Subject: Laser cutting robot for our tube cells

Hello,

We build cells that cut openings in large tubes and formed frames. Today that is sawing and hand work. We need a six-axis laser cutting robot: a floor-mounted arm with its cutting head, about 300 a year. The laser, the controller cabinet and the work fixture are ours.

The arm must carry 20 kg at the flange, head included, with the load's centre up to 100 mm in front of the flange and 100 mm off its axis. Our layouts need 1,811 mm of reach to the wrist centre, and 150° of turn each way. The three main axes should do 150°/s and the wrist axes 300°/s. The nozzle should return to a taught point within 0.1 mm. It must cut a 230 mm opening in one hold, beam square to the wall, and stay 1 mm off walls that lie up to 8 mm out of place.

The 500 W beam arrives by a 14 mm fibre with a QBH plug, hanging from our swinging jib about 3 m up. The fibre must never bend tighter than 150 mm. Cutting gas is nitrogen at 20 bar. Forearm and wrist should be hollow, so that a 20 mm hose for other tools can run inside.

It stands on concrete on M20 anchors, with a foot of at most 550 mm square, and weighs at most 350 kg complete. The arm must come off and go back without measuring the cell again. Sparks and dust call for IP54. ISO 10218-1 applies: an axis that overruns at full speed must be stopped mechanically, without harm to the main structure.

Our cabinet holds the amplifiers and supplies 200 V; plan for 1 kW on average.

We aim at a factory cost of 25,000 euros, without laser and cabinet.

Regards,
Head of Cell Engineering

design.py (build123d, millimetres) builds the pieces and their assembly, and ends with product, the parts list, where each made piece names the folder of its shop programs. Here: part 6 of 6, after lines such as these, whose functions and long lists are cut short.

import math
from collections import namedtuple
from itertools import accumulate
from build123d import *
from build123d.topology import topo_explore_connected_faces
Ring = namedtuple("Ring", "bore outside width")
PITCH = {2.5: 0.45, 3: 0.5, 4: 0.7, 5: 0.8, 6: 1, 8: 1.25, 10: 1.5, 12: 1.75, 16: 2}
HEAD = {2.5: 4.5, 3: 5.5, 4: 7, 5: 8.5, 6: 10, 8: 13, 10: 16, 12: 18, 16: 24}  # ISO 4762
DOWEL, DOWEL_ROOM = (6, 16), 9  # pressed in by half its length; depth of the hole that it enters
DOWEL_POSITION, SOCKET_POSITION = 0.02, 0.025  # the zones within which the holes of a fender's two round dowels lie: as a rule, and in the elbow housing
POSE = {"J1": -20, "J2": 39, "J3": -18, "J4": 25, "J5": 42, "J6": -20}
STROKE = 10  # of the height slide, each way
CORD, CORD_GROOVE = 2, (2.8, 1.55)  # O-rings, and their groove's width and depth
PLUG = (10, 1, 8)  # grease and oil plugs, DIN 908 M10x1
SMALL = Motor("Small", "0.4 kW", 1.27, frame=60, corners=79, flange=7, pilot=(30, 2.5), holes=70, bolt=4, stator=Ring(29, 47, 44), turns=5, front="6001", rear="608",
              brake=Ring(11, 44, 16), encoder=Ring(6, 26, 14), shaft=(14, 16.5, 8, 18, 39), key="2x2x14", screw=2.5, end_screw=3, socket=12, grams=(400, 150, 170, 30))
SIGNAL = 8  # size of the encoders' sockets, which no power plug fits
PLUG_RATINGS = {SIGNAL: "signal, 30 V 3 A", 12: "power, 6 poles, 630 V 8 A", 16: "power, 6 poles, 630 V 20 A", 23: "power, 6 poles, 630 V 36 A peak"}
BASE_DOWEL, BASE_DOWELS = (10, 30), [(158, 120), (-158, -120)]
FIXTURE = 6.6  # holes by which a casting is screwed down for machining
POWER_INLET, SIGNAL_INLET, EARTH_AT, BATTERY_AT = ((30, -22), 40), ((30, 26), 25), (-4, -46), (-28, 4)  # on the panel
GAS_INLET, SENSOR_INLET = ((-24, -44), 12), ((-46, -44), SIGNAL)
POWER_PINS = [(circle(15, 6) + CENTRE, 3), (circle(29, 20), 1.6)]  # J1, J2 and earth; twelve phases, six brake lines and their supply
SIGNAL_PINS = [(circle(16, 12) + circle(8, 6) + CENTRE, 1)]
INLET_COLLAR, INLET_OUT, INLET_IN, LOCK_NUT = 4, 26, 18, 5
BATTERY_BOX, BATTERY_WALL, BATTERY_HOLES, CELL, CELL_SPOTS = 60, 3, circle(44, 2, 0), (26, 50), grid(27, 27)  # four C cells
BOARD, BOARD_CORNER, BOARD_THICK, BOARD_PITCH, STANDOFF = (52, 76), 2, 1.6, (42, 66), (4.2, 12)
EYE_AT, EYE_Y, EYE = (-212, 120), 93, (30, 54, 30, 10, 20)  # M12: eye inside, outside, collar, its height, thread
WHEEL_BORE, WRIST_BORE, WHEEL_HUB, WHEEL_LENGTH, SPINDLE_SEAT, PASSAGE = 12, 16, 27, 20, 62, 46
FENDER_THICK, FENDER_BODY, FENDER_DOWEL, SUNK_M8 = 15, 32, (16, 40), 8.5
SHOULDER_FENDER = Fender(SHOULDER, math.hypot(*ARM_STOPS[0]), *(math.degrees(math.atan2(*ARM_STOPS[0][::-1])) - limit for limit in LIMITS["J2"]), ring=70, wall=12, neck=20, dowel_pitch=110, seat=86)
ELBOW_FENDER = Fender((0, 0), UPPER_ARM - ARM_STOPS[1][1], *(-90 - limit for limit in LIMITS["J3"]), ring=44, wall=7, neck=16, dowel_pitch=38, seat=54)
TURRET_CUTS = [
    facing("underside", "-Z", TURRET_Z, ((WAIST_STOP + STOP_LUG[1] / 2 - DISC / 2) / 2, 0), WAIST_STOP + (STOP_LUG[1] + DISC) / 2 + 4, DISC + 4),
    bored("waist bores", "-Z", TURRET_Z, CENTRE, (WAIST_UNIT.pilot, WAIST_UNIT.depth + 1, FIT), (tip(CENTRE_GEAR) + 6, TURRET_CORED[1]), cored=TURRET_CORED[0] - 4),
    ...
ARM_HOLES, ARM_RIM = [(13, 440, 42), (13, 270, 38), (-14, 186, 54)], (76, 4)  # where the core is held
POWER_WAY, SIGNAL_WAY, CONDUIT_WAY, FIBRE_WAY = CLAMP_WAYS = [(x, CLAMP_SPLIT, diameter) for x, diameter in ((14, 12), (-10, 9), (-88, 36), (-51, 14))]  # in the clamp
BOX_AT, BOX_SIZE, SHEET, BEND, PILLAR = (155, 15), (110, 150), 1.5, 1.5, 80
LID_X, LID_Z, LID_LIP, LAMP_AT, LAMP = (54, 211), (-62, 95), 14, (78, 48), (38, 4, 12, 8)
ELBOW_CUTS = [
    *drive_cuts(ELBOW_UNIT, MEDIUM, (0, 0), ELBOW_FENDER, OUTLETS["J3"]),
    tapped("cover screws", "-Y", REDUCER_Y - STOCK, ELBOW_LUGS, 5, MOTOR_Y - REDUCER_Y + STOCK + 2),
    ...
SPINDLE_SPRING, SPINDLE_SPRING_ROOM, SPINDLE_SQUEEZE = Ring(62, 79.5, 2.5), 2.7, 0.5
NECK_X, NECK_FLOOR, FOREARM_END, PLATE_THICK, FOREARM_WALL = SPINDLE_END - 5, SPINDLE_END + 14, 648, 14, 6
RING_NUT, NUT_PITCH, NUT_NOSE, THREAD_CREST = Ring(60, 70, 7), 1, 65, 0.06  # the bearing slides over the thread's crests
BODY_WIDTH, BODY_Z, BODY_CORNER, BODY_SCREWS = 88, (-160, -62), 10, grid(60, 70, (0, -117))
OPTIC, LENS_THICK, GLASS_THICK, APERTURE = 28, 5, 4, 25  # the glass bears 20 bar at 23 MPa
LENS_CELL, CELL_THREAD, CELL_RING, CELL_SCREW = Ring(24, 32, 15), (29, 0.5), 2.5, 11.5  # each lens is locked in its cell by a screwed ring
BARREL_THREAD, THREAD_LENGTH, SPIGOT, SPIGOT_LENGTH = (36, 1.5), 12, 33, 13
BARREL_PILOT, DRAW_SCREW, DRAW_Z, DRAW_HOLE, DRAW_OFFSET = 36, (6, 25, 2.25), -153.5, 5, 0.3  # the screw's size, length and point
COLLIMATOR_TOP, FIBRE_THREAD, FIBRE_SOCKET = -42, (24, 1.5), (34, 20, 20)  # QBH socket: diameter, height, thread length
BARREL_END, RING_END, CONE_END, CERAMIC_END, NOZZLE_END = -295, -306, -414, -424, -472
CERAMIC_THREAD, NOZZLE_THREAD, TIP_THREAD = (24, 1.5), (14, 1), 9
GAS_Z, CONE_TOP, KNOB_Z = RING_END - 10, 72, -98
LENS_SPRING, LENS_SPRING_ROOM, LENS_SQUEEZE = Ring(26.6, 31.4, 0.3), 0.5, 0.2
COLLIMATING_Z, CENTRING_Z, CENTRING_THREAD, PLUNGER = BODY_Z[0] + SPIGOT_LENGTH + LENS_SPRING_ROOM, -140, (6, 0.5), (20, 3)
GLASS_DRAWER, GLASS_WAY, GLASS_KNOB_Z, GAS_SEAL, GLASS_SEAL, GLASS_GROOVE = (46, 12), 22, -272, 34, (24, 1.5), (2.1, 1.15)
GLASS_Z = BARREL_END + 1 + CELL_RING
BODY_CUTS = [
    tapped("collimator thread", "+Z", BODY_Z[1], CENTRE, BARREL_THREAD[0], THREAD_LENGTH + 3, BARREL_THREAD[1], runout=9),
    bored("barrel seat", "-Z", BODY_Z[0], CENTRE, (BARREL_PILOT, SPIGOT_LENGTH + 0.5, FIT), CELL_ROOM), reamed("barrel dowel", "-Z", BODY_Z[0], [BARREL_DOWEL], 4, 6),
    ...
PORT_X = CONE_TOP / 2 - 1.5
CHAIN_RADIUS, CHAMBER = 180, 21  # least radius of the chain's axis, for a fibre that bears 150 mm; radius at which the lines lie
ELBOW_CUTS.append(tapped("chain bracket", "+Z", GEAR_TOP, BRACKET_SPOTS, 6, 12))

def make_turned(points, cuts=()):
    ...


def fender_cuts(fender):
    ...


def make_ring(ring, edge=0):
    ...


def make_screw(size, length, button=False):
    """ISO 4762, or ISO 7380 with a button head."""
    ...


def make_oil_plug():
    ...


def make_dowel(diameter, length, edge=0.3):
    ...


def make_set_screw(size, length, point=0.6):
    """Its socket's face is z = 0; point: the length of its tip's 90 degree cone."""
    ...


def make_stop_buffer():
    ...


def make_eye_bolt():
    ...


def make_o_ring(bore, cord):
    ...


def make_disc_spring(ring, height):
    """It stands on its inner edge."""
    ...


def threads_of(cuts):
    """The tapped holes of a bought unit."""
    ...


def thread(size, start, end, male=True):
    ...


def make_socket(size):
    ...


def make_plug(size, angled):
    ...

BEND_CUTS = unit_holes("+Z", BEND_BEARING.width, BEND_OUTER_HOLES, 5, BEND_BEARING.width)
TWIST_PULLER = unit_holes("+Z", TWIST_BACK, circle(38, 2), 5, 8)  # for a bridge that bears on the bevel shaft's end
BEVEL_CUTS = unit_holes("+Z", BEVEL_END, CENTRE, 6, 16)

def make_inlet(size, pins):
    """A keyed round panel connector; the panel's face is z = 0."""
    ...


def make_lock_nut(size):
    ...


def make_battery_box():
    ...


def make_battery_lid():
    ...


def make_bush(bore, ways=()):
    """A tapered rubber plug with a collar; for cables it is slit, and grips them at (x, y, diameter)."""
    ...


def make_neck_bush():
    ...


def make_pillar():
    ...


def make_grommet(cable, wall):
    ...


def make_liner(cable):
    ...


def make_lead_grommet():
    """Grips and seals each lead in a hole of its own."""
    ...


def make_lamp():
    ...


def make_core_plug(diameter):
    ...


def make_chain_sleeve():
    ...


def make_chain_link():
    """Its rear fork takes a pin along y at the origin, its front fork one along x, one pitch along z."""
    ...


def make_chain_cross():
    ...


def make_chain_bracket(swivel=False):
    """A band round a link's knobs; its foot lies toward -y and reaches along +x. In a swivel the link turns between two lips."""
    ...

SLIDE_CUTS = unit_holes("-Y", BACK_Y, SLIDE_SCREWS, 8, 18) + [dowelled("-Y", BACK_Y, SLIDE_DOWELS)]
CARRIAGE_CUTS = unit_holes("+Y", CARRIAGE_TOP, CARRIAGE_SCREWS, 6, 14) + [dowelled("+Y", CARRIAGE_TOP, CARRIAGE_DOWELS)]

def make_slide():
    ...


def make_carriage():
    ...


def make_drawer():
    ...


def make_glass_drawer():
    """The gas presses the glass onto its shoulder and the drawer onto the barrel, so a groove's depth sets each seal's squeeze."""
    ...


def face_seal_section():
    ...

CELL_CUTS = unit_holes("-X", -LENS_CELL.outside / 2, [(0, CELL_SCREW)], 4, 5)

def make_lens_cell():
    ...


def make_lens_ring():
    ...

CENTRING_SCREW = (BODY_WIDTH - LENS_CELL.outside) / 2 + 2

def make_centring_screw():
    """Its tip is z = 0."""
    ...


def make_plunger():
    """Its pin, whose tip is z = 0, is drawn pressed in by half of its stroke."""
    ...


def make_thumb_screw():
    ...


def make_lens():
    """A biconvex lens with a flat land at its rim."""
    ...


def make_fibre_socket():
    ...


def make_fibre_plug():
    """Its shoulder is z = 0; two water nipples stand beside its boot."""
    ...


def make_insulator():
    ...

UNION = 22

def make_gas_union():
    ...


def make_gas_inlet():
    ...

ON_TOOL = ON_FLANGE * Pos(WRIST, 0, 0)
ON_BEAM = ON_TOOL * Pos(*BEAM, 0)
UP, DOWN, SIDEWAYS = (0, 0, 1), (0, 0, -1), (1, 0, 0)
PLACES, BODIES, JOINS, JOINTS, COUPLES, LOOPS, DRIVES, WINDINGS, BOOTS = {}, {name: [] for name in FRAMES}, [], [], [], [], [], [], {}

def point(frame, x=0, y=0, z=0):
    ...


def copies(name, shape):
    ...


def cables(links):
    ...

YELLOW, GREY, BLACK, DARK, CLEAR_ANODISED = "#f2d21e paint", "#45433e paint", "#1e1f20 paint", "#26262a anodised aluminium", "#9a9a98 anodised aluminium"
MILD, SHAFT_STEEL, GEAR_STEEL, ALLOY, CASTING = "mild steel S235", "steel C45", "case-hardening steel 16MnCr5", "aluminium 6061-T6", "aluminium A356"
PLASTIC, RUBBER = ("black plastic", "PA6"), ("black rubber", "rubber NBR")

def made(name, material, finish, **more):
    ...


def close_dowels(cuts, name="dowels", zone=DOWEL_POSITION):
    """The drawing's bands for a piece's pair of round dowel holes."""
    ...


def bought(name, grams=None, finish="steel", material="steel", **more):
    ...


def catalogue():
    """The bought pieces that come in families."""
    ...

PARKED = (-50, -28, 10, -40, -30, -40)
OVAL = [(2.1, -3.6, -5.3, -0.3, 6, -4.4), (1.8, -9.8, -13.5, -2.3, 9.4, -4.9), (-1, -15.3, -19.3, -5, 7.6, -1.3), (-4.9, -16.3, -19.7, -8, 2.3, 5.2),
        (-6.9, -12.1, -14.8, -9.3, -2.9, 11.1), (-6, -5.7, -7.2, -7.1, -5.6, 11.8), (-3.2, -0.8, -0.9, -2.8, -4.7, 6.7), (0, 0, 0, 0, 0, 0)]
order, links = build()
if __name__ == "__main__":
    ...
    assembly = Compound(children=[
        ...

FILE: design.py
        *copies("Hole plug", make_bush(FIXTURE)),  # Hole plug
        *copies("Passage plug", make_bush(PASSAGE)),  # Passage plug
        *copies("Neck bush", make_neck_bush()),  # Neck bush
        *copies("Stop buffer", make_stop_buffer()),  # Stop buffer
        *copies("Clamp liner 12", make_liner(POWER_WAY[2])),  # Clamp liner 12
        *copies("Clamp liner 9", make_liner(SIGNAL_WAY[2])),  # Clamp liner 9
        *copies("Clamp liner 36", make_liner(CONDUIT_WAY[2])),  # Clamp liner 36
        *copies("Clamp liner 14", make_liner(FIBRE_WAY[2])),  # Clamp liner 14
        *copies("Sensor socket", make_socket(SIGNAL)),  # Sensor socket
        *copies("Eye bolt", make_eye_bolt()),  # Eye bolt
        *copies("Oil plug", make_oil_plug()),  # Oil plug
        *copies("Power inlet", make_inlet(POWER_INLET[1], POWER_PINS)),  # Power inlet
        *copies("Power inlet nut", make_lock_nut(POWER_INLET[1])),  # Power inlet nut
        *copies("Signal inlet", make_inlet(SIGNAL_INLET[1], SIGNAL_PINS)),  # Signal inlet
        *copies("Signal inlet nut", make_lock_nut(SIGNAL_INLET[1])),  # Signal inlet nut
        *copies("Gas inlet", make_gas_inlet()),  # Gas inlet
        *copies("Gas inlet nut", make_lock_nut(GAS_INLET[1])),  # Gas inlet nut
        *copies("Standoff", make_ring(Ring(3, *STANDOFF))),  # Standoff
        *copies("Battery box", make_battery_box()),  # Battery box
        *copies("Battery lid", make_battery_lid()),  # Battery lid
        *copies("Cell", make_dowel(*CELL)),  # Cell
        *copies("Pillar", make_pillar()),  # Pillar
        *copies("Lamp", make_lamp()),  # Lamp
        *copies("Lamp nut", make_lock_nut(LAMP[2])),  # Lamp nut
        *copies("Grommet 30 mm", make_lead_grommet()),  # Grommet 30 mm
        *copies("Grommet 12 mm", make_grommet(12, SHEET)),  # Grommet 12 mm
        *copies("Grommet 9 mm", make_grommet(9, SHEET)),  # Grommet 9 mm
        *copies("Grommet 3 mm", make_grommet(3, SHEET)),  # Grommet 3 mm
        *copies("Grommet 6 mm", make_grommet(6, FOREARM_WALL)),  # Grommet 6 mm
        *copies("Angle plug M8", make_plug(8, True)),  # Angle plug M8
        *copies("Socket M12", make_socket(12)),  # Socket M12
        *copies("Socket M16", make_socket(16)),  # Socket M16
        *copies("Angle plug M16", make_plug(16, True)),  # Angle plug M16
        *copies("Socket M23", make_socket(23)),  # Socket M23
        *copies("Angle plug M23", make_plug(23, True)),  # Angle plug M23
        *copies("Straight power plug", make_plug(SMALL.socket, False)),  # Straight power plug
        *copies("Encoder cap", make_dowel(HEAD[3] + 1.3, 3)),  # Encoder cap
        *copies("Straight plug", make_plug(SIGNAL, False)),  # Straight plug
        *copies("Height slide", make_slide()),  # Height slide
        *copies("Height slide carriage", make_carriage()),  # Height slide carriage
        *copies("Collimating lens", make_lens()),  # Collimating lens
        *copies("Focusing lens", make_lens()),  # Focusing lens
        *copies("Cover glass", make_dowel(OPTIC, GLASS_THICK)),  # Cover glass
        *copies("Drawer", make_drawer()),  # Drawer
        *copies("Lower drawer", make_glass_drawer()),  # Lower drawer
        *copies("Drawer seal", make_turned(face_seal_section())),  # Drawer seal
        *copies("Draw screw", make_set_screw(*DRAW_SCREW)),  # Draw screw
        *copies("Lens mount", make_lens_cell()),  # Lens mount
        *copies("Lens ring", make_lens_ring()),  # Lens ring
        *copies("Lens spring", make_disc_spring(LENS_SPRING, LENS_SPRING_ROOM + LENS_SQUEEZE)),  # Lens spring
        *copies("Centring screw", make_centring_screw()),  # Centring screw
        *copies("Spring plunger", make_plunger()),  # Spring plunger
        *copies("Thumb screw", make_thumb_screw()),  # Thumb screw
        *copies("Fibre socket", make_fibre_socket()),  # Fibre socket
        *copies("Fibre plug", make_fibre_plug()),  # Fibre plug
        *copies("Insulator", make_insulator()),  # Insulator
        *copies("Gas union", make_gas_union()),  # Gas union
        *copies("Chain bracket", make_chain_bracket()),  # Chain bracket
        *copies("Chain swivel", make_chain_bracket(swivel=True)),  # Chain swivel
        *copies("Chain sleeve", make_chain_sleeve()),  # Chain sleeve
        *copies("Chain link", make_chain_link()),  # Chain link
        *copies("Chain cross", make_chain_cross()),  # Chain cross
        *copies("Core plug 42", make_core_plug(ARM_HOLES[0][2])),  # Core plug 42
        *copies("Core plug 38", make_core_plug(ARM_HOLES[1][2])),  # Core plug 38
        *copies("Core plug 54", make_core_plug(ARM_HOLES[2][2])),  # Core plug 54
        *copies("Button screw M5x12", make_screw(5, 12, True)),  # Button screw M5x12
        *copies("Set screw M12x16", make_set_screw(12, 16)),  # Set screw M12x16
        *copies("Dowel 4x10", make_dowel(4, 10)),  # Dowel 4x10
        *copies("Dowel 5x16", make_dowel(5, 16)),  # Dowel 5x16
        *copies("Dowel 6x16", make_dowel(*DOWEL)),  # Dowel 6x16
        *copies("Dowel 6x30", make_dowel(6, 30)),  # Dowel 6x30
        *copies("Dowel 10x30", make_dowel(*BASE_DOWEL)),  # Dowel 10x30
        *copies("Dowel 16x40", make_dowel(*FENDER_DOWEL, 1.6)),  # Dowel 16x40
        *copies("Earth screw M5x8", make_screw(5, 8)),  # Earth screw M5x8
        *copies("Earth screw M5x12", make_screw(5, 12)),  # Earth screw M5x12
        *copies("O-ring 24x1.5", make_o_ring(*GLASS_SEAL)),  # O-ring 24x1.5
        *copies("O-ring 34x2", make_o_ring(GAS_SEAL, CORD)),  # O-ring 34x2
        *copies("O-ring 56x2", make_o_ring(56, 2)),  # O-ring 56x2
        *copies("O-ring 60x2", make_o_ring(60, 2)),  # O-ring 60x2
        *copies("O-ring 100x2", make_o_ring(100, 2)),  # O-ring 100x2
        *copies("O-ring 150x2", make_o_ring(150, 2)),  # O-ring 150x2
        *copies("O-ring 195x2", make_o_ring(195, 2)),  # O-ring 195x2
        *copies("O-ring 205x2", make_o_ring(205, 2)),  # O-ring 205x2
        *copies("Screw M2.5x8", make_screw(2.5, 8)),  # Screw M2.5x8
        *copies("Screw M2.5x12", make_screw(2.5, 12)),  # Screw M2.5x12
        *copies("Screw M2.5x16", make_screw(2.5, 16)),  # Screw M2.5x16
        *copies("Screw M3x6", make_screw(3, 6)),  # Screw M3x6
        *copies("Screw M3x8", make_screw(3, 8)),  # Screw M3x8
        *copies("Screw M3x10", make_screw(3, 10)),  # Screw M3x10
        *copies("Screw M3x12", make_screw(3, 12)),  # Screw M3x12
        *copies("Screw M4x12", make_screw(4, 12)),  # Screw M4x12
        *copies("Screw M4x16", make_screw(4, 16)),  # Screw M4x16
        *copies("Screw M4x20", make_screw(4, 20)),  # Screw M4x20
        *copies("Screw M4x25", make_screw(4, 25)),  # Screw M4x25
        *copies("Screw M4x35", make_screw(4, 35)),  # Screw M4x35
        *copies("Screw M5x20", make_screw(5, 20)),  # Screw M5x20
        *copies("Screw M5x30", make_screw(5, 30)),  # Screw M5x30
        *copies("Screw M5x50", make_screw(5, 50)),  # Screw M5x50
        *copies("Screw M5x60", make_screw(5, 60)),  # Screw M5x60
        *copies("Screw M6x16", make_screw(6, 16)),  # Screw M6x16
        *copies("Screw M6x20", make_screw(6, 20)),  # Screw M6x20
        *copies("Screw M6x25", make_screw(6, 25)),  # Screw M6x25
        *copies("Screw M6x30", make_screw(6, 30)),  # Screw M6x30
        *copies("Screw M6x45", make_screw(6, 45)),  # Screw M6x45
        *copies("Screw M6x50", make_screw(6, 50)),  # Screw M6x50
        *copies("Screw M6x55", make_screw(6, 55)),  # Screw M6x55
        *copies("Screw M6x60", make_screw(6, 60)),  # Screw M6x60
        *copies("Screw M8x20", make_screw(8, 20)),  # Screw M8x20
        *copies("Screw M8x25", make_screw(8, 25)),  # Screw M8x25
        *copies("Screw M8x30", make_screw(8, 30)),  # Screw M8x30
        *copies("Screw M8x35", make_screw(8, 35)),  # Screw M8x35
        *copies("Screw M10x30", make_screw(10, 30)),  # Screw M10x30
        *copies("Screw M10x35", make_screw(10, 35)),  # Screw M10x35
        *copies("Screw M10x40", make_screw(10, 40)),  # Screw M10x40
        *copies("Screw M10x60", make_screw(10, 60)),  # Screw M10x60
        *copies("Screw M12x35", make_screw(12, 35)),  # Screw M12x35
        *copies("Screw M12x45", make_screw(12, 45)),  # Screw M12x45
        *copies("Screw M16x45", make_screw(16, 45)),  # Screw M16x45
    ])
    product = {
        "name": "Six-axis laser cutting robot",
        "yearly": 300,
        "pieces": {
            **made("Riser foot", MILD, BLACK),
            **made("Riser tube", MILD, BLACK),
            **made("Riser top", MILD, BLACK),
            **made("Base", "cast iron", GREY),
            **made("Connector panel", MILD, GREY),
            **made("Battery board", "FR4", "green"),
            **made("Cable pipe", SHAFT_STEEL, "blackened steel"),
            **made("Stop", "alloy steel 42CrMo4", "blackened steel"),
            **made("Stop post", "structural steel S355", "blackened steel"),
            **made("Shoulder fender", MILD, "blackened steel"),
            **made("Elbow fender", MILD, "blackened steel"),
            **made("Turret", "cast iron", YELLOW),
            **made("Turret cover", CASTING, YELLOW),
            **made("Centre gear", GEAR_STEEL, "steel"),
            **made("Waist pinion", GEAR_STEEL, "steel"),
            **made("Upper arm", CASTING, YELLOW),
            **made("Shoulder cap", "aluminium 5052-H32", YELLOW),
            **made("Elbow cap", "aluminium 5052-H32", YELLOW),
            **made("Harness clamp", ALLOY, DARK),
            **made("Clamp cap", ALLOY, DARK),
            **made("Elbow housing", CASTING, YELLOW),
            **made("Elbow cover", CASTING, YELLOW),
            **made("Cover gasket", "rubber NBR", "black rubber"),
            **made("Motor adapter", ALLOY, "aluminium"),
            **made("Cage pillar", SHAFT_STEEL, "steel"),
            **made("Layshaft bridge", "aluminium 7075-T6", "aluminium"),
            **made("Gear cover", ALLOY, YELLOW),
            **made("Spindle", "alloy steel 42CrMo4", "steel"),
            **made("Bearing cap", ALLOY, DARK),
            **made("Layshaft", GEAR_STEEL, "steel"),
            **made("Small pinion", GEAR_STEEL, "steel"),
            **made("Roll wheel", GEAR_STEEL, "steel"),
            **made("Lay wheel", GEAR_STEEL, "steel"),
            **made("Roll gear", GEAR_STEEL, "steel"),
            **made("Junction box", "steel DC01", YELLOW),
            **made("Box lid", "steel DC01", YELLOW),
            **made("Brake board", "FR4", "green"),
            **made("Forearm", CASTING, YELLOW),
            **made("Pressure ring", SHAFT_STEEL, "blackened steel"),
            **made("Motor plate", ALLOY, YELLOW),
            **made("Guide tube", ALLOY, "aluminium"),
            **made("Wrist case", CASTING, YELLOW),
            **made("Bearing keeper", SHAFT_STEEL, "blackened steel"),
            **made("Wrist wheel", GEAR_STEEL, "steel"),
            **made("Bend shim", "stainless steel 304", "stainless steel"),
            **made("Bevel spacer", SHAFT_STEEL, "steel"),
            **made("Wrist cover", ALLOY, YELLOW),
            **made("Bevel cartridge", SHAFT_STEEL, "steel"),
            **made("Wrist housing", CASTING, YELLOW),
            **made("Flange", "alloy steel 42CrMo4", "blackened steel"),
            **made("Retainer", SHAFT_STEEL, YELLOW),
            **made("Large motor housing", ALLOY, DARK),
            **made("Large motor shield", ALLOY, DARK),
            **made("Large motor shaft", SHAFT_STEEL, "steel"),
            **made("Medium motor housing", ALLOY, DARK),
            **made("Medium motor shield", ALLOY, DARK),
            **made("Medium motor shaft", SHAFT_STEEL, "steel"),
            **made("Small motor housing", ALLOY, DARK),
            **made("Small motor shield", ALLOY, DARK),
            **made("Small motor shaft", SHAFT_STEEL, "steel"),
            **made("Tool block", ALLOY, DARK),
            **made("Back plate", ALLOY, DARK),
            **made("Head plate", ALLOY, CLEAR_ANODISED),

            **made("Head body", ALLOY, "#77787a anodised aluminium", threads=threads_of(BODY_CUTS[:1])),
            **made("Collimator", ALLOY, CLEAR_ANODISED, threads=[thread(BARREL_THREAD, BODY_Z[1], BODY_Z[1] - THREAD_LENGTH)]),
            **made("Focus barrel", ALLOY, CLEAR_ANODISED),
            **made("Focus slider", ALLOY, CLEAR_ANODISED),
            **made("Sensor ring", ALLOY, DARK),
            **made("Sensor cone", ALLOY, CLEAR_ANODISED),
            **made("Nozzle", "copper", "copper", threads=[thread(NOZZLE_THREAD, CERAMIC_END, CERAMIC_END + TIP_THREAD)]),
            "Bend bearing outer": bought("crossed-roller bearing 55 x 120 x 15, holes and seal seat to order", 680, threads=threads_of(BEND_CUTS)),
            "Bend bearing inner": bought("crossed-roller bearing 55 x 120 x 15, holes and seal seat to order", 320),
            "Bend hypoid ring": bought("hypoid ring gear z25, case-hardened, lapped with its pinion", 380),
            "Bend hypoid pinion": bought("hypoid shaft pinion z1, case-hardened, lapped with its ring", 310),
            "Twist hypoid ring": bought("hypoid ring gear z40, splined, case-hardened, lapped with its pinion", 440, threads=threads_of(TWIST_PULLER)),
            "Twist hypoid pinion": bought("hypoid shaft pinion z4, case-hardened, lapped with its ring", 310),
            "Bevel pinion": bought("bevel shaft pinion m2 z20, splined, case-hardened, lapped with its gear", 190, threads=threads_of(BEVEL_CUTS)),
            "Bevel ring": bought("bevel gear m2 z34, case-hardened, lapped with its pinion", 300),
            "Ring nut": bought("slotted ring nut M60x1", 50, threads=[thread((RING_NUT.bore, NUT_PITCH), 0, RING_NUT.width, False)]),
            "Spindle spring": bought("disc spring {} x {} x {}, {:g} high when free, fitted at 3 kN".format(*SPINDLE_SPRING, SPINDLE_SPRING_ROOM + SPINDLE_SQUEEZE), 38, "blackened steel", "spring steel"),
            "Adapter seal": bought("NBR sealing ring of 2 mm cord, laid in a square groove", 1, *RUBBER),
            "Terminal block": bought("plug-in terminal block, keyed, 16 ways 400 V 20 A and 26 signal ways", 70, "grey plastic", "PA6 V0"),
            "Lid gasket": bought("self-adhesive EPDM foam gasket 6 x 4.5", 1, "black foam", "foam"),
            "Deck skirt": bought("self-adhesive rubber strip 20 x 3, cut to length", 50, *RUBBER),
            "Vent plug": bought("push-in membrane vent 6 mm, IP67", 1, *RUBBER),
            "Harness bush": bought("slit rubber grommet 48 mm for eight lines", 25, *RUBBER),
            "Window bush": bought("slit rubber grommet 40 mm for four lines", 16, *RUBBER),
            "Trunk bush 40": bought("slit rubber grommet 40 mm for two cables", 18, *RUBBER),
            "Trunk bush 38": bought("slit rubber grommet 38 mm for two cables", 16, *RUBBER),
            "Hole plug": bought("rubber blanking plug 7 mm", 1, *RUBBER),
            "Passage plug": bought("rubber blanking plug 46 mm", 25, *RUBBER),
            "Neck bush": bought("slit rubber grommet for a 46 mm D-hole and five cables", 25, *RUBBER),
            "Lens mount": bought("lens mount 32 x 15 for a 28 mm lens", 11, DARK, "aluminium", threads=[thread(CELL_THREAD, 0, CELL_RING + 0.8, False), *threads_of(CELL_CUTS)]),
            "Lens ring": bought("slotted retaining ring M29x0.5", 1, DARK, "aluminium", threads=[thread(CELL_THREAD, 0, CELL_RING)]),
            "Lens spring": bought("disc spring {} x {} x {}".format(*LENS_SPRING), 0.5, "stainless steel", "stainless spring steel 301", flexible=True),
            "Centring screw": bought("fine adjusting screw M6x0.5, with locking patch", 9, "stainless steel", threads=[thread(CENTRING_THREAD, CENTRING_SCREW, 0)]),
            "Spring plunger": bought("spring plunger M6x0.5, 3 mm stroke, 35 to 45 N", 4, "stainless steel", threads=[thread(CENTRING_THREAD, sum(PLUNGER), PLUNGER[1])]),
            "Lower drawer": bought("sealed cover glass cartridge for 28 mm glasses, 25 bar", 95, DARK, "aluminium", threads=[thread(CELL_THREAD, BARREL_END, GLASS_Z + 0.8, False)]),
            "Drawer seal": bought("spring-energised PTFE face seal, 25 bar", 1, "white plastic", "PTFE", flexible=True),
            "Draw screw": bought("cone-point set screw DIN 914 M6x25, with locking patch", 4, "stainless steel", threads=[thread((DRAW_SCREW[0], PITCH[6]), 0, DRAW_SCREW[2] - DRAW_SCREW[1])]),
            "Sensor socket": bought("keyed feed-through socket M8x1 with seal, 25 bar", 4, "nickel", "brass", threads=[thread((SIGNAL, 1), 0, -6)]),
            "Eye bolt": bought("swivel eye bolt M12, rated 750 kg in any direction", 170, "zinc steel", threads=[thread((12, PITCH[12]), 0, -EYE[4])]),
            "Oil plug": bought("screw plug DIN 908 M10x1 with bonded seal", 8, "zinc steel", threads=[thread(PLUG, 0, -PLUG[2])]),
            "Power inlet": bought("keyed round panel connector M40, 400 V, 7 contacts of 40 A and 20 of 20 A", 190, "nickel", "brass", threads=[thread((POWER_INLET[1], 1.5), 0, -INLET_IN)]),
            "Power inlet nut": bought("lock nut M40x1.5", 21, "nickel", "brass", threads=[thread((POWER_INLET[1], 1.5), 0, -LOCK_NUT, False)]),
            "Signal inlet": bought("keyed round panel connector M25, 19 encoder and signal pins, 30 V 3 A", 120, "nickel", "brass", threads=[thread((SIGNAL_INLET[1], 1.5), 0, -INLET_IN)]),
            "Signal inlet nut": bought("lock nut M25x1.5", 14, "nickel", "brass", threads=[thread((SIGNAL_INLET[1], 1.5), 0, -LOCK_NUT, False)]),
            "Gas inlet": bought("bulkhead hose union M12x1.5, for 12 mm hose, 25 bar", 40, "nickel", "brass", threads=[thread((GAS_INLET[1], 1.5), 0, -INLET_IN)]),
            "Gas inlet nut": bought("lock nut M12x1.5", 4, "nickel", "brass", threads=[thread((GAS_INLET[1], 1.5), 0, -LOCK_NUT, False)]),
            "Standoff": bought("STANDOFF M3x12"),
            "Battery box": bought("battery holder for 4 C cells, with lid and contacts", 50, *PLASTIC),
            "Battery lid": bought("battery holder for 4 C cells, with lid and contacts", 18, *PLASTIC),
            "Cell": bought("alkaline cell LR14, 1.5 V", 68),
            "Pillar": bought("hexagon spacer M5, male and female", 50, "zinc steel", threads=[thread((5, PITCH[5]), 0, -9), thread((5, PITCH[5]), PILLAR, PILLAR - 12, False)]),
            "Lamp": bought("flat LED pilot lamp, white, 24 V 0.5 W", 8, "white plastic", "PC", threads=[thread((LAMP[2], 1.5), 0, -LAMP[3])]),
            "Lamp nut": bought("lock nut M12x1.5", 4, "nickel", "brass", threads=[thread((LAMP[2], 1.5), 0, -LOCK_NUT, False)]),
            "Grommet 30 mm": bought("slit strain-relief grommet 30 mm for nine cables, IP54", 13, *RUBBER),
            "Grommet 12 mm": bought("strain-relief grommet for 12 mm cable", 3, *RUBBER),
            "Grommet 9 mm": bought("strain-relief grommet for 9 mm cable", 3, *RUBBER),
            "Grommet 3 mm": bought("strain-relief grommet for 3 mm cable", 3, *RUBBER),
            "Grommet 6 mm": bought("strain-relief grommet for 6 mm cable", 3, *RUBBER),
            "Straight plug": bought(f"keyed push-pull plug M8, straight, {PLUG_RATINGS[SIGNAL]}", 6, *PLASTIC),
            "Straight power plug": bought(f"keyed push-pull plug M12, straight, {PLUG_RATINGS[SMALL.socket]}", 12, *PLASTIC),
            "Encoder cap": bought("rubber blanking plug 6.5 mm, flush", 0.2, *RUBBER),
            "Stop buffer": bought("polyurethane sleeve buffer 58 x 32 x 20, 90 Shore A", 22, "black rubber", "TPU"),
            "Height slide": bought("servo linear actuator with guide and brake, 24 V 60 W, 20 mm stroke", 3400, DARK, "aluminium", threads=threads_of(SLIDE_CUTS)),
            "Height slide carriage": bought("servo linear actuator with guide and brake, 24 V 60 W, 20 mm stroke", 600, DARK, "aluminium", threads=threads_of(CARRIAGE_CUTS)),
            "Collimating lens": bought("fused silica lens 28 mm, f 100", 7, "clear", "glass"),
            "Focusing lens": bought("fused silica lens 28 mm, f 200", 7, "clear", "glass"),
            "Cover glass": bought("fused silica cover glass 28 x 4", 5, "clear", "glass"),
            "Drawer": bought("cover glass cartridge for 28 mm glasses", 80, DARK, "aluminium"),
            "Thumb screw": bought("knurled thumb screw DIN 464 M5x16", 16, "stainless steel", threads=[thread((5, PITCH[5]), 0, -16)]),
            "Fibre socket": bought("QBH fibre receiver M24x1.5", 140, "stainless steel", threads=[thread(FIBRE_THREAD, 0, -FIBRE_SOCKET[2])]),
            "Fibre plug": bought("QBH plug of the laser's delivery fibre, water-cooled", 350, "stainless steel"),
            "Insulator": bought("ceramic nozzle holder M24x1.5, M14x1, with seal and contact ring", 45, "#8a8478 ceramic", "ceramic",
                                threads=[thread(CERAMIC_THREAD, CONE_END, CONE_END + TIP_THREAD), thread(NOZZLE_THREAD, CERAMIC_END, CERAMIC_END + TIP_THREAD + 2, False)]),
            "Gas union": bought("hose union M10x1 with seal, for 12 mm hose, 25 bar", 25, "nickel", "brass", threads=[thread(PLUG, 0, -7)]),
            "Chain bracket": bought("clip bracket for 80 mm energy chain", 45, *PLASTIC),
            "Chain swivel": bought("swivel bracket for 80 mm energy chain", 70, *PLASTIC),
            "Chain sleeve": bought("slit end sleeve for 80 mm energy chain, without core", 235, *PLASTIC),
            "Chain link": bought(f"multi-axis energy chain 80 mm, R{CHAIN_RADIUS}", 67, *PLASTIC),
            "Chain cross": bought(f"multi-axis energy chain 80 mm, R{CHAIN_RADIUS}", 2.3, *PLASTIC),
            **catalogue(),
        },
        "bodies": BODIES,
        "joins": JOINS,
        "tolerances": {"Turret": close_dowels(TURRET_CUTS, "fender dowels"), "Shoulder fender": close_dowels(fender_cuts(SHOULDER_FENDER)),
                       "Elbow housing": close_dowels(ELBOW_CUTS, "fender dowels", SOCKET_POSITION), "Elbow fender": close_dowels(fender_cuts(ELBOW_FENDER))},
        # The ranges are the arm's own, for any tool. With this head and chain the controller keeps J4 to -40..70, J5 to -30..90 and J6 to -90..50 from their zeros
        "joints": JOINTS,
        "couples": COUPLES,
        "loops": LOOPS,
        "drives": DRIVES,
        # The rating includes head and slide, which weigh 13 kg.
        "tools": [{"on": "Flange-1", "at": point(ON_TOOL), "payload_kg": 20}],
        # Rails, all from the controller's cabinet, whose two-channel stop circuit drops the amplifier's contactors and the brake supply:
        #   200 V three-phase, one amplifier channel each, by the power inlet: J1 and J2 15 A (36 A peak) on 8 mm leads of their own;
        #     J3 6 A (18 A) and J4 to J6 2.6 A (8 A) in the 12 mm trunk to the junction box's terminal block, then on 6 and 5 mm leads.
        #   Earth: a core in each motor lead; from the inlet, a wire each to the panel's stud and the base's screw; a strap from base to riser; a screw in the upper arm,
        #     and one through the junction box into the elbow, each on bare metal. The cable pipe is shrunk into a bare seat of the base.
        #   24 V 3.5 A for the six brakes, on two cores of each motor lead; the controller switches each brake's return by itself.
        #     The brake board shares the supply out to J3 to J6, quenches each coil at 33 V so that it closes fast, and feeds the lamp.
        #   5 V 2 A and serial data for the six encoders, by the signal inlet: 5 mm leads to J1 and J2, the 9 mm trunk, the terminal block and 4 mm leads to the rest.
        #   6 V from the four cells, by the battery board and the signal leads, keeps the encoders' counts.
        #   24 V 2.5 A from the height control, by the 9 mm trunk and the 6 mm lead, drives the slide.
        #   The nozzle sensor's 6 mm lead runs from its socket on the panel, with the gas hose, through waist, conduit and chain.
        #   Within the conduit the fibre, the hose and that lead are not drawn
        "cables": cables(links),
        "order": order,
        "show": [{"move": {**dict(zip(POSE, PARKED)), "standoff": STROKE - 0.5}, "seconds": 1.3}, {"move": dict.fromkeys(POSE, 0), "seconds": 1.3}, {"move": {"standoff": -1}, "seconds": 0.4},
                 *({"move": dict(zip(POSE, angles)), "seconds": 0.45, "steady": True} for angles in OVAL)],
        "stands": False,
        "mounted": ["Riser foot-1"],
        # 250 kg for the arm, and an estimated 50 kg for riser, head and chain
        "spec": {"grams": 300000, "volts": 200, "watts": 1000, "ip": 54, "loads": [{"on": "Flange-1", "newtons": 200, "way": DOWN, "at": point(ON_TOOL)}],
                 "flows": [{"of": "nitrogen", "bar": 20, "in": point(ON_BEAM, PORT_X + UNION - 2, 0, GAS_Z), "out": point(ON_BEAM, 0, 0, NOZZLE_END + 1), "bore": 2}]},
    }
